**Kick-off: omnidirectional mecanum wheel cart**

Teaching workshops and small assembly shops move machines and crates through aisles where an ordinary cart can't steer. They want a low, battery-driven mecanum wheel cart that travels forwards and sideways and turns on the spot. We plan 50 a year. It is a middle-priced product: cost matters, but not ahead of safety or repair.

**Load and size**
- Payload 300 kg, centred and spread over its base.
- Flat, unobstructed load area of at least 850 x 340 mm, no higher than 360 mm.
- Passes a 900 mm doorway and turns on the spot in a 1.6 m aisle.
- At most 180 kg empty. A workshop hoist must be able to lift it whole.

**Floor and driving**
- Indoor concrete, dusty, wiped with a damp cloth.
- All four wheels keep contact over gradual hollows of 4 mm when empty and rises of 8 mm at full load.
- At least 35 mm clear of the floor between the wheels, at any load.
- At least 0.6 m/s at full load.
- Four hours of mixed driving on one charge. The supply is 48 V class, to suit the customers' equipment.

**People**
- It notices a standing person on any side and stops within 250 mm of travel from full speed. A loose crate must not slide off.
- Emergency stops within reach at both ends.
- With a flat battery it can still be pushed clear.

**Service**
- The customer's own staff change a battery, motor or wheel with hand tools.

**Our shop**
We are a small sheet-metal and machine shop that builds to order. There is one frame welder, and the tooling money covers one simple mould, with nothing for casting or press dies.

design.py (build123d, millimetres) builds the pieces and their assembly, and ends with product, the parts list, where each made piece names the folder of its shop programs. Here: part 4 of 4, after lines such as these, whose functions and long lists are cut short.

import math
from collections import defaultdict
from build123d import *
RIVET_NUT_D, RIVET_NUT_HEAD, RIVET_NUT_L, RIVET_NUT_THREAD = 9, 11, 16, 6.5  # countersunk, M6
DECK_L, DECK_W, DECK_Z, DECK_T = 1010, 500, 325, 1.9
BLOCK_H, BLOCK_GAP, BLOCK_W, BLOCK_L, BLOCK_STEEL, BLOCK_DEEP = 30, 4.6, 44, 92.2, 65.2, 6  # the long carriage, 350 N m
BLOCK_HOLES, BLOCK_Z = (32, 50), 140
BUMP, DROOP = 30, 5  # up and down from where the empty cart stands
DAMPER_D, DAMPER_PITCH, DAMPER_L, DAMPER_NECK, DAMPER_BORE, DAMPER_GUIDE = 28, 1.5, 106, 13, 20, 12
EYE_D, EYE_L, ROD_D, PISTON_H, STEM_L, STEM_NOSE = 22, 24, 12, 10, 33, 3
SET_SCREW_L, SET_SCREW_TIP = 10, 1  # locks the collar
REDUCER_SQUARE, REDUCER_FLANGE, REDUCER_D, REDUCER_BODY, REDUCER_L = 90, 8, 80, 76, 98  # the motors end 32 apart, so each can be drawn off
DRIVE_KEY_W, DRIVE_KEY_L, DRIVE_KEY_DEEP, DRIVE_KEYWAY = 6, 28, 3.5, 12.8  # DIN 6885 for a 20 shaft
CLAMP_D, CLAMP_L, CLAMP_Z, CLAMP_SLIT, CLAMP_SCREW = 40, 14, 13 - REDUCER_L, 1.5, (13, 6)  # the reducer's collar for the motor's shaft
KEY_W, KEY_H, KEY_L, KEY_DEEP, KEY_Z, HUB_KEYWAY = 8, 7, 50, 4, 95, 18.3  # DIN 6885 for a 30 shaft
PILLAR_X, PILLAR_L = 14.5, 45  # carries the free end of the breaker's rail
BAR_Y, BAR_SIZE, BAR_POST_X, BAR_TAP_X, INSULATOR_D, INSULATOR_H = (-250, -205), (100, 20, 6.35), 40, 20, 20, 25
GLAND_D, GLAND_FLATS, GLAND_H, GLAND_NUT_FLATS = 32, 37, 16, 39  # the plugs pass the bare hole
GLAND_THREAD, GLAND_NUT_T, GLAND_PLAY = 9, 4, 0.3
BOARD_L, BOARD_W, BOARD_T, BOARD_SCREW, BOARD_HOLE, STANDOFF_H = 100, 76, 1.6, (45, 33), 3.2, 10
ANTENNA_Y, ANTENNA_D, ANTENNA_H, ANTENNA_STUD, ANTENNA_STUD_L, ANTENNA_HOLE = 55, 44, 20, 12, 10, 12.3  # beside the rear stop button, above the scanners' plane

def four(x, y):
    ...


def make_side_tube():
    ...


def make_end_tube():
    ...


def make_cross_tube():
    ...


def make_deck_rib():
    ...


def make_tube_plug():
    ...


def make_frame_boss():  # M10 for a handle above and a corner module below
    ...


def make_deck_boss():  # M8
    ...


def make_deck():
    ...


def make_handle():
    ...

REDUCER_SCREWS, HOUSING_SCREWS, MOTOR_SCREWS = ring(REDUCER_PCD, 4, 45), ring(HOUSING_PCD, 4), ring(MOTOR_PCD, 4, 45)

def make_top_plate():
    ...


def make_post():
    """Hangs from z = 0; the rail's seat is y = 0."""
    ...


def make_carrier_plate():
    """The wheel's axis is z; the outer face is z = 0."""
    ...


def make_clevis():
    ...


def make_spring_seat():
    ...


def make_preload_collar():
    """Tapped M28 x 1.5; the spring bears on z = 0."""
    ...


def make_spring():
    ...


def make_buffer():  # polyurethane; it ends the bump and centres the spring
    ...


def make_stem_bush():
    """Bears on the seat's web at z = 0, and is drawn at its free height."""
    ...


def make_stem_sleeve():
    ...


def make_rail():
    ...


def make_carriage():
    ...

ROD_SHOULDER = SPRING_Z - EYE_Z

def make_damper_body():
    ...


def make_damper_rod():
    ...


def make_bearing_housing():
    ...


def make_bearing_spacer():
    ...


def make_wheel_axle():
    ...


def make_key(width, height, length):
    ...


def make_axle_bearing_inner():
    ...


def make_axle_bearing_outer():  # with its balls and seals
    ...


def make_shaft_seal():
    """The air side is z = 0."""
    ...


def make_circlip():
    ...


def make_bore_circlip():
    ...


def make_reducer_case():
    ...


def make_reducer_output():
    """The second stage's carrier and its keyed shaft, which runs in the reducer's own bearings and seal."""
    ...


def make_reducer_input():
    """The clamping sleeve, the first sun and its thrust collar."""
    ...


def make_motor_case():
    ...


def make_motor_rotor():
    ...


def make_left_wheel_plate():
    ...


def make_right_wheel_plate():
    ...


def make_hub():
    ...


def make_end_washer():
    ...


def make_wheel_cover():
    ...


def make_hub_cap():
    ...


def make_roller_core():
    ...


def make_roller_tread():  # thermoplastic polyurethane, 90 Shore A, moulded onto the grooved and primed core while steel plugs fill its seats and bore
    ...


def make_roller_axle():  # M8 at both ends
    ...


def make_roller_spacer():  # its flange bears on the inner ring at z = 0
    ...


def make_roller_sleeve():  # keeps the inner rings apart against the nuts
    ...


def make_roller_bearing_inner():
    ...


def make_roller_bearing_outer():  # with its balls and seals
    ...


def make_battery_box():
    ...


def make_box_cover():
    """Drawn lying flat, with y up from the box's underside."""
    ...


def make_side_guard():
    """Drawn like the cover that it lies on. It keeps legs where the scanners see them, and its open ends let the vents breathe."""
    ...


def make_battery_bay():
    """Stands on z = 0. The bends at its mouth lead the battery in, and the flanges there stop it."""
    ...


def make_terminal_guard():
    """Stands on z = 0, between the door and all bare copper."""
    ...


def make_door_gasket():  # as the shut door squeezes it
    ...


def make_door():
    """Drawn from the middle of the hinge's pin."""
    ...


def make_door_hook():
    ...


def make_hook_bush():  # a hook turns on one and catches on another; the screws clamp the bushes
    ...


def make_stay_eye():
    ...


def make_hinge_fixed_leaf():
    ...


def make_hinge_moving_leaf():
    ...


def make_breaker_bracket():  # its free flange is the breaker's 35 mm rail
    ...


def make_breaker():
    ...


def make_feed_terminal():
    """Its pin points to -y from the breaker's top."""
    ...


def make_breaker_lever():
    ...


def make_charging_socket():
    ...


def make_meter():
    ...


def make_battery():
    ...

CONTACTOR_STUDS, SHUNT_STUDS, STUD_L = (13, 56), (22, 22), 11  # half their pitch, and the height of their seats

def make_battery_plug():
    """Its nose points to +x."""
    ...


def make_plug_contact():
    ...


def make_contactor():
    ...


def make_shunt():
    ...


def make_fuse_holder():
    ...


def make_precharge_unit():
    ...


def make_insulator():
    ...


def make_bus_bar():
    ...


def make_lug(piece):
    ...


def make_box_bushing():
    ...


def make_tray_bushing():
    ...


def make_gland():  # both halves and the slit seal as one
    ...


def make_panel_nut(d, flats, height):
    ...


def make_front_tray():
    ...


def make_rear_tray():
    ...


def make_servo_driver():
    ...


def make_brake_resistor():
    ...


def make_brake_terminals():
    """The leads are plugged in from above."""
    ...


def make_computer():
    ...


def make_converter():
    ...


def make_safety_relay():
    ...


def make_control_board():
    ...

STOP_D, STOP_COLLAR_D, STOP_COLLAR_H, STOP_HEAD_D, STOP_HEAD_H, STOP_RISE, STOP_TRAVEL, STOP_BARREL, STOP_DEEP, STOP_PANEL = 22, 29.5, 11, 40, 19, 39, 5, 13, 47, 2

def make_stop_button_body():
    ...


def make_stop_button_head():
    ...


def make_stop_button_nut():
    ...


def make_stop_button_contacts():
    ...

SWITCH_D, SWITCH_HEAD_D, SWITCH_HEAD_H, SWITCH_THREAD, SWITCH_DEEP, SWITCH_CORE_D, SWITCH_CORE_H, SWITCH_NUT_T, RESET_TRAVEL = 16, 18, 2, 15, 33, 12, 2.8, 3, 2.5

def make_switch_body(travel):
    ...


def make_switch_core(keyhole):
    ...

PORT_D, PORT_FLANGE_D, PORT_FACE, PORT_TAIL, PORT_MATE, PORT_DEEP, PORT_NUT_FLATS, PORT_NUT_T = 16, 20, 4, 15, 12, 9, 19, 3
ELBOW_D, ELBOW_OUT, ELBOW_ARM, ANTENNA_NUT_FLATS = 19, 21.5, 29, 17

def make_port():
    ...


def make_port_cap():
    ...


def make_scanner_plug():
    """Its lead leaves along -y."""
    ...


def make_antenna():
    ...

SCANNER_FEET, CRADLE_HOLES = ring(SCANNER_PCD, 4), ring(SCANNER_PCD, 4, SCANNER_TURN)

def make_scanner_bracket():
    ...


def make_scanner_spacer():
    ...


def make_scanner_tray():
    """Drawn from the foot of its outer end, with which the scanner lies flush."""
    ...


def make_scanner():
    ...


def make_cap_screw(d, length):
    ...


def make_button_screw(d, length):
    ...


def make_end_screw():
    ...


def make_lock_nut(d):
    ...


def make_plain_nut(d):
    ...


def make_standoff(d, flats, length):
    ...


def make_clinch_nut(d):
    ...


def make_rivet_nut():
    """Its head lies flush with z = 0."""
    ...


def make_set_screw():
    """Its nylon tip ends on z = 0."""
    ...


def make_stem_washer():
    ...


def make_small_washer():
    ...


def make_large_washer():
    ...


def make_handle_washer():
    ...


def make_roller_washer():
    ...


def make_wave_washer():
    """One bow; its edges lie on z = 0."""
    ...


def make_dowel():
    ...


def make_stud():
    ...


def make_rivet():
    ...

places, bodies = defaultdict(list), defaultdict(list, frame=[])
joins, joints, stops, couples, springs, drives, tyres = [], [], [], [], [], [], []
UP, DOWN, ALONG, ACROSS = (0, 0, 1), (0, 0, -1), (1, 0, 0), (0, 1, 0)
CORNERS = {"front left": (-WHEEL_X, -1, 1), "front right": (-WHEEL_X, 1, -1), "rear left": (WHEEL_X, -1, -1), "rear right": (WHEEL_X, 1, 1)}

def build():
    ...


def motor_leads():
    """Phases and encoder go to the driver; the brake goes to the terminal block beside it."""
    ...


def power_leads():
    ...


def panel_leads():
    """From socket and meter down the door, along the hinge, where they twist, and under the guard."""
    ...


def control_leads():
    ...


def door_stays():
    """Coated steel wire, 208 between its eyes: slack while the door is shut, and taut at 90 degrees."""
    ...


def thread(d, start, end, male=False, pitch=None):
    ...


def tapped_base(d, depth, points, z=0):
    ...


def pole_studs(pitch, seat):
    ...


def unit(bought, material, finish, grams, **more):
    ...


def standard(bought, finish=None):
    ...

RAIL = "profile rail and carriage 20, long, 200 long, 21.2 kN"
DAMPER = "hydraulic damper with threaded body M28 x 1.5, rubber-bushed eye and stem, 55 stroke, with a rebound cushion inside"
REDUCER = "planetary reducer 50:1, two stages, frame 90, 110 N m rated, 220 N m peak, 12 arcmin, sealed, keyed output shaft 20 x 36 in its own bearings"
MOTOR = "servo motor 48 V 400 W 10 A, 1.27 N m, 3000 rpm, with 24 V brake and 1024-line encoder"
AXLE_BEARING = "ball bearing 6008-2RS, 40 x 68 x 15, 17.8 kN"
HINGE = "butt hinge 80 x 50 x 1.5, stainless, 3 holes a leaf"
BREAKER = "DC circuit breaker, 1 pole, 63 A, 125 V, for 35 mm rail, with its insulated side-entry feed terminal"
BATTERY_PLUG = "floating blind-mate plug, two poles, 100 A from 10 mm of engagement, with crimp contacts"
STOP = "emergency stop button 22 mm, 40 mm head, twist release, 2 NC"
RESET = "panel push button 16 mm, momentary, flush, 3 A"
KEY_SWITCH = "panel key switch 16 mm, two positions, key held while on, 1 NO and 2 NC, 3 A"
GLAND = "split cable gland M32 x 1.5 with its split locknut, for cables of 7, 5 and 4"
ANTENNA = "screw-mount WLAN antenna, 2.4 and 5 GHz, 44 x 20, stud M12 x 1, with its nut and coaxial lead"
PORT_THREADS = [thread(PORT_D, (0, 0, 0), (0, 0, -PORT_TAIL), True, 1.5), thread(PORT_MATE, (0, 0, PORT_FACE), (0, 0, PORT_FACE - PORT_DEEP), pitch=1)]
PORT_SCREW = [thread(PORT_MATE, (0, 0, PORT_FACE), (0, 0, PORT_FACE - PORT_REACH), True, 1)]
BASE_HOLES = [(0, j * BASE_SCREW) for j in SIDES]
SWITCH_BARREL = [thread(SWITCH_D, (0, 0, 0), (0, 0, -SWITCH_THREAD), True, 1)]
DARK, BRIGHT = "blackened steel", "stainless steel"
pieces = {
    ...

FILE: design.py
    "Carriage": unit(RAIL, "bearing steel", "ground steel", 390, threads=tapped_base(5, -BLOCK_DEEP, four(BLOCK_HOLES[1] / 2, BLOCK_HOLES[0] / 2), BLOCK_H)),
    "Damper body": unit(DAMPER, "steel", DARK, 210, threads=[thread(DAMPER_D, (0, 0, -DAMPER_L), (0, 0, -DAMPER_NECK), True, DAMPER_PITCH)]),
    "Damper rod": unit(DAMPER, "steel", "chrome", 90, threads=[thread(8, (0, 0, ROD_SHOULDER - STEM_L + STEM_NOSE), (0, 0, ROD_SHOULDER), True)]),
    "Reducer case": unit(REDUCER, "steel", "aluminium", 2000, threads=tapped_base(5, 12, MOTOR_SCREWS, -REDUCER_L)),
    "Reducer output": unit(REDUCER, "steel", "bright steel", 720),
    "Reducer input": unit(REDUCER, "steel", "bright steel", 220, threads=[thread(5, (CLAMP_SCREW[0], -CLAMP_SLIT / 2, CLAMP_Z), (CLAMP_SCREW[0], -CLAMP_SCREW[0], CLAMP_Z))]),
    "Motor case": unit(MOTOR, "aluminium", "black paint", 1300), "Motor rotor": unit(MOTOR, "steel", "bright steel", 450),
    "Axle bearing outer ring": unit(AXLE_BEARING, "bearing steel", "ground steel", 125), "Axle bearing inner ring": unit(AXLE_BEARING, "bearing steel", "ground steel", 70),
    "Shaft seal": unit("rotary shaft seal 45 x 62 x 8, type A, nbr", "rubber", "black rubber", 25),
    "Circlip": unit("shaft circlip DIN 471 40 x 1.75, groove 37.5 x 1.85", "spring steel", "blackened spring steel", 6),
    "Bore circlip": unit("bore circlip DIN 472 68 x 2.5, groove 71 x 2.65", "spring steel", "blackened spring steel", 18),
    "Set screw": unit("set screw with nylon tip M4 x 10, socket 2", "steel", DARK, 0.6, threads=[thread(4, (0, 0, SET_SCREW_TIP), (0, 0, SET_SCREW_L), True)]),
    "Key": unit("parallel key DIN6885 A 8 x 7 x 50, steel C45", "steel C45", "bright steel", 21),
    "Reducer key": unit("parallel key DIN6885 A 6 x 6 x 28, steel C45", "steel C45", "bright steel", 7.5),
    "Roller bearing outer ring": standard("BEARING 6001"), "Roller bearing inner ring": standard("BEARING 6001"),
    "Hinge fixed leaf": unit(HINGE, "stainless steel", BRIGHT, 38), "Hinge moving leaf": unit(HINGE, "stainless steel", BRIGHT, 27),
    "Breaker": unit(BREAKER, "PA6", "white plastic", 110), "Breaker lever": unit(BREAKER, "PA6", "red plastic", 2),
    "Charging socket": unit("charging socket 60 V 15 A, two poles and an inhibit pin, with sprung lid", "PA6", "black plastic", 30),
    "Meter": unit("panel meter 100 V 100 A, two lines, 48 x 29", "ABS", "black plastic", 22),
    "Battery": unit("LiFePO4 rack battery 51.2 V 30 Ah, 16 cells, 100 A, with BMS protection, fuse, thermistors, handle and finger-safe socket", "steel", "dark blue paint", 14000),
    "Battery plug": unit(BATTERY_PLUG, "PA6", "black plastic", 70, threads=tapped_base(4, 7, BASE_HOLES)), "Plug contact": unit(BATTERY_PLUG, "copper", "silver", 6),
    "Precharge unit": unit("precharge unit 60 V with relay, fuse and 47 ohm 25 W resistor, contactor output and charger inhibit", "PA6", "grey plastic", 90, threads=tapped_base(4, 7, BASE_HOLES)),
    "Feed terminal": unit(BREAKER, "PA6", "grey plastic", 15),
    "Door gasket": unit("self-adhesive EPDM foam strip 10 x 6, 264 long", "foam", "black rubber", 2),
    "Contactor": unit("DC contactor 100 A, coil 24 V, with mirror contact", "PBT", "black plastic", 330, threads=tapped_base(4, 7, BASE_HOLES) + pole_studs(*CONTACTOR_STUDS)),
    "Shunt": unit("shunt 100 A 75 mV on its base, with a plug for the meter", "brass", "brass", 120, threads=tapped_base(4, 7, BASE_HOLES) + pole_studs(*SHUNT_STUDS)),
    "Fuse holder": unit("covered two-way fuse holder with 80 V blade fuses of 10 A and 20 A", "PA6", "black plastic", 45, threads=tapped_base(4, 7, BASE_HOLES)),
    "Insulator": unit("stand-off insulator 20 x 25, M6", "bakelite", "red plastic", 18, threads=tapped_base(6, 11, [(0, 0)]) + tapped_base(6, -11, [(0, 0)], INSULATOR_H)),
    "Box bushing": unit("nylon snap bushing for a 28 mm hole, bore 24, 2 mm panel", "PA6", "black plastic", 1, flexible=True),
    "Tray bushing": unit("nylon snap bushing for a 28 mm hole, bore 24, 3 mm panel", "PA6", "black plastic", 1, flexible=True),
    "Gland": unit(GLAND, "PC", "black plastic", 26, threads=[thread(GLAND_D, (0, 0, 0), (0, 0, -GLAND_THREAD), True, 1.5)]),
    "Gland nut": unit(GLAND, "PC", "black plastic", 2.5, threads=[thread(GLAND_D, (0, 0, 0), (0, 0, GLAND_NUT_T), pitch=1.5)]),
    "Scanner socket": unit("M12 panel socket with potted leads, A-coded, 12 poles, 30 V 1.5 A, IEC 61076-2-101", "brass", "nickel-plated", 21, threads=PORT_THREADS),
    "Service socket": unit("M12 panel socket with a potted Ethernet lead, D-coded, 4 poles, IEC 61076-2-101", "brass", "nickel-plated", 21, threads=PORT_THREADS),
    "Rescue socket": unit("M12 panel socket with potted leads, A-coded, 4 poles, 4 A, IEC 61076-2-101", "brass", "nickel-plated", 21, threads=PORT_THREADS),
    "Port nut": unit("panel nut M16 x 1.5, 19 across flats", "brass", "nickel-plated", 2.8, threads=[thread(PORT_D, (0, 0, 0), (0, 0, PORT_NUT_T), pitch=1.5)]),
    "Port cap": unit("screw cap for an M12 socket", "PA6", "black plastic", 2, threads=PORT_SCREW),
    "Scanner plug": unit("angled M12 plug, moulded onto its shielded lead, A-coded, 12 poles, 30 V 1.5 A", "PA6", "black plastic", 22, threads=PORT_SCREW),
    "Antenna": unit(ANTENNA, "ASA", "black plastic", 40, threads=[thread(ANTENNA_STUD, (0, 0, 0), (0, 0, -ANTENNA_STUD_L), True, 1)]),
    "Antenna nut": unit(ANTENNA, "brass", "nickel-plated", 3.5, threads=[thread(ANTENNA_STUD, (0, 0, 0), (0, 0, PORT_NUT_T), pitch=1)]),
    "Brake terminals": unit("push-in terminal block, two poles of four ways, 1.5 mm2, 17 A, with fixing ears", "PA6", "grey plastic", 18),
    "Cable lug": unit("tube lug 10 mm2, M6, bent 90 degrees", "copper", "tin", 5), "Small lug": unit("ring terminal 2.5 mm2, M6, bent 90 degrees", "copper", "tin", 1.5),
    "Rivet nut": unit("blind rivet nut M6, countersunk head, sheet 1.5-4.5, stainless", "stainless steel", BRIGHT, 4, threads=tapped_base(6, RIVET_NUT_THREAD, [(0, 0)], -RIVET_NUT_L)),
    "Stay eye": unit("eye for M4 of a coated stainless wire lanyard, 1.5 wire, 208 long, 1.3 kN", "stainless steel", BRIGHT, 1.2),
    "Rail pillar": unit("hexagon standoff M4 x 45, female-female, 7 across flats, brass", "brass", "brass", 12, threads=tapped_base(4, 10, [(0, 0)]) + tapped_base(4, -10, [(0, 0)], PILLAR_L)),
    "Servo driver": unit("two-channel servo driver 48 V, 2 x 15 A, 30 A peak, CAN, with a separate 24 V 5 W logic supply, quick-stop input, brake chopper and safe torque off", "aluminium", "black paint", 750),
    "Brake resistor": unit("aluminium-clad brake resistor 5 ohm 100 W, with thermal switch", "aluminium", "aluminium", 110),
    "Computer": unit("fanless navigation computer 12 V 20 W, with CAN, three Ethernet ports, and radio with an antenna socket", "aluminium", "dark grey paint", 380),
    "Converter": unit("DC converter 48 V to 24 V 4 A and 12 V 5 A", "aluminium", "aluminium", 350),
    "Safety relay": unit("configurable safety relay 24 V 4 W, two channels, inputs for stop buttons and two OSSD pairs, monitored reset, contactor feedback, instant and 0.5 s delayed 6 A contacts",
                         "PA6", "yellow plastic", 220),
    "Stop button body": unit(STOP, "pa6", "black plastic", 14, threads=[thread(STOP_D, (0, 0, -STOP_BARREL), (0, 0, -0.5), True, 1.5)]),
    "Stop button head": unit(STOP, "pa6", "red plastic", 14), "Stop button contacts": unit(STOP, "pa6", "grey plastic", 28),
    "Stop button nut": unit(STOP, "pa6", "grey plastic", 4, threads=[thread(STOP_D, (0, 0, -STOP_PANEL - 6), (0, 0, -STOP_PANEL), False, 1.5)]),
    "Reset button body": unit(RESET, "stainless steel", BRIGHT, 14, threads=SWITCH_BARREL), "Reset button core": unit(RESET, "stainless steel", BRIGHT, 2.3),
    "Key switch body": unit(KEY_SWITCH, "stainless steel", BRIGHT, 20, threads=SWITCH_BARREL), "Key switch core": unit(KEY_SWITCH, "brass", "nickel-plated", 2.5),
    "Switch nut": unit("panel nut M16 x 1, 18 across flats", "brass", "nickel-plated", 2.4, threads=[thread(SWITCH_D, (0, 0, 0), (0, 0, SWITCH_NUT_T), pitch=1)]),
    "Scanner": unit("2D safety laser scanner 24 V 4 W, 270 degrees, 80 ms, with a self-testing OSSD pair, and Ethernet for navigation", "PC", "#1c1a20 plastic", 220, threads=tapped_base(4, 8, SCANNER_FEET)),
    "Standoff": unit("hexagon standoff M3 x 10, female-female, 5.5 across flats, brass", "brass", "brass", 2, threads=tapped_base(3, 5, [(0, 0)]) + tapped_base(3, -5, [(0, 0)], STANDOFF_H)),
    "Handle screw": standard("ISO4762 M10x25", BRIGHT), "Deck screw": standard("ISO4762 M8x16", BRIGHT), "Module bolt": standard("ISO4762 M10x35", DARK),
    "Post screw": standard("ISO4762 M10x30", DARK), "Eye bolt": standard("ISO7380 M8x45", DARK), "Screw M8x25": standard("ISO4762 M8x25", DARK), "Screw M6x20": standard("ISO4762 M6x20", DARK),
    "Screw M5x20": standard("ISO4762 M5x20", DARK), "Screw M5x16": standard("ISO4762 M5x16", DARK), "Cap screw": standard("ISO4762 M5x12", DARK),
    "Bracket screw": standard("ISO4762 M6x20", BRIGHT), "Outrigger screw": standard("ISO4762 M5x25", BRIGHT), "Scanner screw": standard("ISO4762 M4x8", BRIGHT),
    "Cover screw": standard("ISO7380 M6x30", DARK), "Wheel screw": standard("ISO7380 M6x25", DARK), "Screw M6x12": standard("ISO7380 M6x12", BRIGHT),
    "Screw M6x16": standard("ISO7380 M6x16", BRIGHT), "Screw M4x16": standard("ISO7380 M4x16", BRIGHT), "Clinch nut": standard("CLINCH M4"), "Clinch nut M6": standard("CLINCH M6"),
    "Terminal nut": standard("ISO4032 M6", BRIGHT), "Washer M10": standard("ISO7089 M10", BRIGHT),
    "Hanger screw": standard("ISO7380 M6x20", BRIGHT), "Screw M4x8": standard("ISO7380 M4x8", BRIGHT), "Screw M3x6": standard("ISO7380 M3x6", BRIGHT),
    "Socket screw": standard("ISO7380 M3x10", BRIGHT), "End screw": standard("ISO10642 M10x25", DARK), "Socket nut": standard("ISO4032 M3", BRIGHT),
    "Lock nut M8": standard("ISO7040 M8", BRIGHT), "Lock nut M5": standard("ISO7040 M5", BRIGHT), "Lock nut M4": standard("ISO10511 M4", BRIGHT),
    "Roller washer": unit("thick washer for M8, 8.4 x 16 x 3, stainless", "stainless steel", BRIGHT, 3.4),
    "Wave washer": unit("curved spring washer 6.4 x 11 x 0.35, stainless, 1.2 free, 50 N at 0.8", "stainless spring steel 301", BRIGHT, 0.17, flexible=True),
    "Large washer": unit("large washer ISO7093 M6, 18 x 1.6, stainless", "stainless steel", BRIGHT, 2.8), "Washer M4": standard("ISO7089 M4", BRIGHT),
    "Stem washer": unit("large washer ISO7093 M8, 24 x 2, zinc steel", "steel", "zinc steel", 6.2),
    "Stem sleeve": unit("steel spacer for M8, 8.2 x 12 x 14", "steel", "zinc steel", 6.6),
    "Stem bush": unit("shock absorber stem bush 22 x 6, bore 12, for a 16 hole, 60 Shore A", "rubber NR", "black rubber", 2),
    "Dowel": standard("ISO2338 6x16"), "Flush stud": standard("STUD M4x10", BRIGHT), "Rivet": standard("RIVET 4x3.4", BRIGHT),
}


def copies(piece, shape):
    return [at * shape for at in places[piece]]


def lifts(front, rear):
    return {f"{corner} suspension": front if x < 0 else rear for corner, (x, _, _) in CORNERS.items()}


if __name__ == "__main__":
    order = build()
    assembly = Compound(children=[
        *copies("Side tube", make_side_tube()),  # Side tube
        *copies("End tube", make_end_tube()),  # End tube
        *copies("Cross tube", make_cross_tube()),  # Cross tube
        *copies("Deck rib", make_deck_rib()),  # Deck rib
        *copies("Tube plug", make_tube_plug()),  # Tube plug
        *copies("Frame boss", make_frame_boss()),  # Frame boss
        *copies("Deck boss", make_deck_boss()),  # Deck boss
        *copies("Deck", make_deck()),  # Deck
        *copies("Handle", make_handle()),  # Handle
        *copies("Top plate", make_top_plate()),  # Top plate
        *copies("Post", make_post()),  # Post
        *copies("Carrier plate", make_carrier_plate()),  # Carrier plate
        *copies("Clevis", make_clevis()),  # Clevis
        *copies("Spring seat", make_spring_seat()),  # Spring seat
        *copies("Preload collar", make_preload_collar()),  # Preload collar
        *copies("Spring", make_spring()),  # Spring
        *copies("Buffer", make_buffer()),  # Buffer
        *copies("Bearing housing", make_bearing_housing()),  # Bearing housing
        *copies("Bearing spacer", make_bearing_spacer()),  # Bearing spacer
        *copies("Wheel axle", make_wheel_axle()),  # Wheel axle
        *copies("Hub", make_hub()),  # Hub
        *copies("End washer", make_end_washer()),  # End washer
        *copies("Left wheel plate", make_left_wheel_plate()),  # Left wheel plate
        *copies("Right wheel plate", make_right_wheel_plate()),  # Right wheel plate
        *copies("Wheel cover", make_wheel_cover()),  # Wheel cover
        *copies("Hub cap", make_hub_cap()),  # Hub cap
        *copies("Roller core", make_roller_core()),  # Roller core
        *copies("Roller tread", make_roller_tread()),  # Roller tread
        *copies("Roller axle", make_roller_axle()),  # Roller axle
        *copies("Roller spacer", make_roller_spacer()),  # Roller spacer
        *copies("Roller sleeve", make_roller_sleeve()),  # Roller sleeve
        *copies("Battery box", make_battery_box()),  # Battery box
        *copies("Door", make_door()),  # Door
        *copies("Door hook", make_door_hook()),  # Door hook
        *copies("Hook bush", make_hook_bush()),  # Hook bush
        *copies("Box cover", make_box_cover()),  # Box cover
        *copies("Side guard", make_side_guard()),  # Side guard
        *copies("Battery bay", make_battery_bay()),  # Battery bay
        *copies("Terminal guard", make_terminal_guard()),  # Terminal guard
        *copies("Breaker bracket", make_breaker_bracket()),  # Breaker bracket
        *copies("Bus bar", make_bus_bar()),  # Bus bar
        *copies("Front tray", make_front_tray()),  # Front tray
        *copies("Rear tray", make_rear_tray()),  # Rear tray
        *copies("Control board", make_control_board()),  # Control board
        *copies("Scanner bracket", make_scanner_bracket()),  # Scanner bracket
        *copies("Scanner spacer", make_scanner_spacer()),  # Scanner spacer
        *copies("Scanner tray", make_scanner_tray()),  # Scanner tray
        *copies("Rail", make_rail()),  # Rail
        *copies("Carriage", make_carriage()),  # Carriage
        *copies("Damper body", make_damper_body()),  # Damper body
        *copies("Damper rod", make_damper_rod()),  # Damper rod
        *copies("Reducer case", make_reducer_case()),  # Reducer case
        *copies("Reducer output", make_reducer_output()),  # Reducer output
        *copies("Reducer input", make_reducer_input()),  # Reducer input
        *copies("Motor case", make_motor_case()),  # Motor case
        *copies("Motor rotor", make_motor_rotor()),  # Motor rotor
        *copies("Axle bearing outer ring", make_axle_bearing_outer()),  # Axle bearing outer ring
        *copies("Axle bearing inner ring", make_axle_bearing_inner()),  # Axle bearing inner ring
        *copies("Shaft seal", make_shaft_seal()),  # Shaft seal
        *copies("Circlip", make_circlip()),  # Circlip
        *copies("Bore circlip", make_bore_circlip()),  # Bore circlip
        *copies("Set screw", make_set_screw()),  # Set screw
        *copies("Key", make_key(KEY_W, KEY_H, KEY_L)),  # Key
        *copies("Reducer key", make_key(DRIVE_KEY_W, DRIVE_KEY_W, DRIVE_KEY_L)),  # Reducer key
        *copies("Roller bearing outer ring", make_roller_bearing_outer()),  # Roller bearing outer ring
        *copies("Roller bearing inner ring", make_roller_bearing_inner()),  # Roller bearing inner ring
        *copies("Hinge fixed leaf", make_hinge_fixed_leaf()),  # Hinge fixed leaf
        *copies("Hinge moving leaf", make_hinge_moving_leaf()),  # Hinge moving leaf
        *copies("Breaker", make_breaker()),  # Breaker
        *copies("Breaker lever", make_breaker_lever()),  # Breaker lever
        *copies("Charging socket", make_charging_socket()),  # Charging socket
        *copies("Meter", make_meter()),  # Meter
        *copies("Battery", make_battery()),  # Battery
        *copies("Battery plug", make_battery_plug()),  # Battery plug
        *copies("Plug contact", make_plug_contact()),  # Plug contact
        *copies("Precharge unit", make_precharge_unit()),  # Precharge unit
        *copies("Feed terminal", make_feed_terminal()),  # Feed terminal
        *copies("Door gasket", make_door_gasket()),  # Door gasket
        *copies("Contactor", make_contactor()),  # Contactor
        *copies("Shunt", make_shunt()),  # Shunt
        *copies("Fuse holder", make_fuse_holder()),  # Fuse holder
        *copies("Insulator", make_insulator()),  # Insulator
        *copies("Box bushing", make_box_bushing()),  # Box bushing
        *copies("Tray bushing", make_tray_bushing()),  # Tray bushing
        *copies("Gland", make_gland()),  # Gland
        *copies("Gland nut", make_panel_nut(GLAND_D, GLAND_NUT_FLATS, GLAND_NUT_T)),  # Gland nut
        *copies("Scanner socket", make_port()),  # Scanner socket
        *copies("Service socket", make_port()),  # Service socket
        *copies("Rescue socket", make_port()),  # Rescue socket
        *copies("Port nut", make_panel_nut(PORT_D, PORT_NUT_FLATS, PORT_NUT_T)),  # Port nut
        *copies("Port cap", make_port_cap()),  # Port cap
        *copies("Scanner plug", make_scanner_plug()),  # Scanner plug
        *copies("Antenna", make_antenna()),  # Antenna
        *copies("Antenna nut", make_panel_nut(ANTENNA_STUD, ANTENNA_NUT_FLATS, PORT_NUT_T)),  # Antenna nut
        *copies("Brake terminals", make_brake_terminals()),  # Brake terminals
        *copies("Cable lug", make_lug("Cable lug")),  # Cable lug
        *copies("Small lug", make_lug("Small lug")),  # Small lug
        *copies("Stay eye", make_stay_eye()),  # Stay eye
        *copies("Rail pillar", make_standoff(4, 7, PILLAR_L)),  # Rail pillar
        *copies("Servo driver", make_servo_driver()),  # Servo driver
        *copies("Brake resistor", make_brake_resistor()),  # Brake resistor
        *copies("Computer", make_computer()),  # Computer
        *copies("Converter", make_converter()),  # Converter
        *copies("Safety relay", make_safety_relay()),  # Safety relay
        *copies("Stop button body", make_stop_button_body()),  # Stop button body
        *copies("Stop button head", make_stop_button_head()),  # Stop button head
        *copies("Stop button contacts", make_stop_button_contacts()),  # Stop button contacts
        *copies("Stop button nut", make_stop_button_nut()),  # Stop button nut
        *copies("Reset button body", make_switch_body(RESET_TRAVEL)),  # Reset button body
        *copies("Reset button core", make_switch_core(False)),  # Reset button core
        *copies("Key switch body", make_switch_body(0)),  # Key switch body
        *copies("Key switch core", make_switch_core(True)),  # Key switch core
        *copies("Switch nut", make_panel_nut(SWITCH_D, SWITCH_HEAD_D, SWITCH_NUT_T)),  # Switch nut
        *copies("Scanner", make_scanner()),  # Scanner
        *copies("Standoff", make_standoff(3, 5.5, STANDOFF_H)),  # Standoff
        *copies("Handle screw", make_cap_screw(10, 25)),  # Handle screw
        *copies("Deck screw", make_cap_screw(8, 16)),  # Deck screw
        *copies("Module bolt", make_cap_screw(10, 35)),  # Module bolt
        *copies("Post screw", make_cap_screw(10, 30)),  # Post screw
        *copies("Eye bolt", make_button_screw(8, 45)),  # Eye bolt
        *copies("Screw M8x25", make_cap_screw(8, 25)),  # Screw M8x25
        *copies("Screw M6x20", make_cap_screw(6, 20)),  # Screw M6x20
        *copies("Screw M5x20", make_cap_screw(5, 20)),  # Screw M5x20
        *copies("Screw M5x16", make_cap_screw(5, 16)),  # Screw M5x16
        *copies("Cap screw", make_cap_screw(5, 12)),  # Cap screw
        *copies("Bracket screw", make_cap_screw(6, 20)),  # Bracket screw
        *copies("Outrigger screw", make_cap_screw(5, 25)),  # Outrigger screw
        *copies("Scanner screw", make_cap_screw(4, 8)),  # Scanner screw
        *copies("Cover screw", make_button_screw(6, 30)),  # Cover screw
        *copies("Wheel screw", make_button_screw(6, 25)),  # Wheel screw
        *copies("Screw M6x12", make_button_screw(6, 12)),  # Screw M6x12
        *copies("Screw M6x16", make_button_screw(6, 16)),  # Screw M6x16
        *copies("Hanger screw", make_button_screw(6, 20)),  # Hanger screw
        *copies("Screw M4x16", make_button_screw(4, 16)),  # Screw M4x16
        *copies("Screw M4x8", make_button_screw(4, 8)),  # Screw M4x8
        *copies("Screw M3x6", make_button_screw(3, 6)),  # Screw M3x6
        *copies("Socket screw", make_button_screw(3, 10)),  # Socket screw
        *copies("End screw", make_end_screw()),  # End screw
        *copies("Socket nut", make_plain_nut(3)),  # Socket nut
        *copies("Lock nut M8", make_lock_nut(8)),  # Lock nut M8
        *copies("Lock nut M5", make_lock_nut(5)),  # Lock nut M5
        *copies("Lock nut M4", make_lock_nut(4)),  # Lock nut M4
        *copies("Roller washer", make_roller_washer()),  # Roller washer
        *copies("Wave washer", make_wave_washer()),  # Wave washer
        *copies("Stem washer", make_stem_washer()),  # Stem washer
        *copies("Stem sleeve", make_stem_sleeve()),  # Stem sleeve
        *copies("Stem bush", make_stem_bush()),  # Stem bush
        *copies("Washer M4", make_small_washer()),  # Washer M4
        *copies("Large washer", make_large_washer()),  # Large washer
        *copies("Washer M10", make_handle_washer()),  # Washer M10
        *copies("Terminal nut", make_plain_nut(6)),  # Terminal nut
        *copies("Rivet nut", make_rivet_nut()),  # Rivet nut
        *copies("Clinch nut", make_clinch_nut(4)),  # Clinch nut
        *copies("Clinch nut M6", make_clinch_nut(6)),  # Clinch nut M6
        *copies("Dowel", make_dowel()),  # Dowel
        *copies("Flush stud", make_stud()),  # Flush stud
        *copies("Rivet", make_rivet()),  # Rivet
    ])

    product = {
        "name": "Mecanum load cart",
        "yearly": 50,
        "pieces": pieces,
        "bodies": dict(bodies),
        "joins": joins,
        "joints": joints,
        "stops": stops,
        "couples": couples,
        "springs": springs,
        "drives": drives,
        "rolls": {"along": [-1, 0, 0], "wheels": tyres},  # opposed wheels also take it sideways and turn it on the spot
        "tools": [{"on": "Deck-1", "at": [0, 0, DECK_Z], "payload_kg": 300}],
        "carries": [{"on": ["Deck-1"], "newtons": 2940}],
        # Rails: 51.2 V, 40 A rated and 80 A peak, from the battery's plug through the 63 A breaker and the contactor to the bus bars, and back through the shunt;
        #   these leads, and those from the bars to each driver, are 10 mm2. Ahead of the contactor a 10 A fuse feeds the converter and the meter.
        #   24 V, 4 A, unswitched, 2.7 A used: the four 9 W brakes, both drivers' logic with the encoders (5 W each, on leads of their own from the converter),
        #   both 4 W scanners, safety relay, contactor coil and control board. 12 V, 5 A: the computer.
        # Precharge: the unit bridges the contactor with 47 ohms (1.2 A at most), and closes it once the bars are within 3 V of the battery. Only the power stages
        #   hang on the bars: their 4.4 mF take 0.6 s, and their 10 mA leave 0.5 V.
        # Braking: each driver's chopper switches its own 5 ohm resistor in at 62 V (12 A), whether or not the battery takes charge.
        # Motors: each has a cable for its phases and one for its encoder, to its channel of the driver above it, and one for its brake, to that tray's terminal block.
        # Brakes: 24 V, 1.5 A from the board through the front terminal block to the rear one; no driver lies in that circuit.
        # CAN bus: control board, front driver, rear driver, computer; 120 ohms at both ends.
        # Stop (SS1, IEC 61800-5-2): both buttons, the key switch and each scanner's OSSD pair go to the safety relay on two channels. Its instant contacts open both drivers'
        #   quick-stop inputs and tell the board: the motors stop the cart at 2 m/s2 (30 N m a wheel, 0.35 s, 124 mm), which a load on the deck bears without sliding.
        #   After 0.5 s its delayed contacts open the torque-off inputs and the brake supply, so the brakes close on standing rotors. One cable a driver carries both signals.
        #   After a scanner's trip the contactor stays in, and the cart goes on once the field has been clear for 2 s. A button or the key also drops the contactor, after
        #   the same delay; the relay then waits for the reset button, and stays out while the contactor's mirror contact shows a weld.
        # Brake release: the key switch opens the stop circuit and feeds 24 V straight to the brakes' coils, past relay and processor, so that the cart can be pushed.
        #   It draws from the converter; with a flat battery or an open breaker, a hand-held 24 V pack on the rescue socket pulls in a relay on the board and feeds it instead.
        # Scanners: one cable each to a socket in the tray's end wall. From there 24 V and the OSSD pair go to the relay, and Ethernet to the computer.
        #   The protective field reaches 600 beyond the cart: 480 for a stop by the brakes alone if the ramp fails, and a margin.
        # Radio and service: the computer's antenna and a capped Ethernet socket, for set-up and a jog pendant, sit outside on the rear tray's end wall.
        # Charging: 15 A in 2.5 mm2, through a 20 A fuse, the breaker and the shunt; the charger also feeds the converter when the battery is flat.
        #   Its inhibit pin keeps the contactor open.
        "cables": motor_leads() + power_leads() + panel_leads() + control_leads() + door_stays(),
        "order": order,
        "show": [
            {"move": {"roll": 200}, "seconds": 0.7},
            {"move": {"roll": 450, **lifts(BUMP - 5, 0)}, "seconds": 0.7, "steady": True},
            {"move": {"roll": 700, **lifts(0, 0)}, "seconds": 0.7, "steady": True},
            {"move": {"roll": 950, **lifts(0, BUMP - 5)}, "seconds": 0.7, "steady": True},
            {"move": {"roll": 1200, **lifts(0, 0)}, "seconds": 0.8},
            {"move": {"roll": 0}, "seconds": 2.4},
        ],
        "spec": {"size": [1198, 862, 405], "grams": 176000, "volts": 51.2, "watts": 1600,
                 "loads": [{"on": "Handle-1", "newtons": 1325, "way": list(UP)}, {"joint": "front left wheel", "newton_metres": 114}]},  # half of the 180 kg allowed, times 1.5; a drive's peak
    }
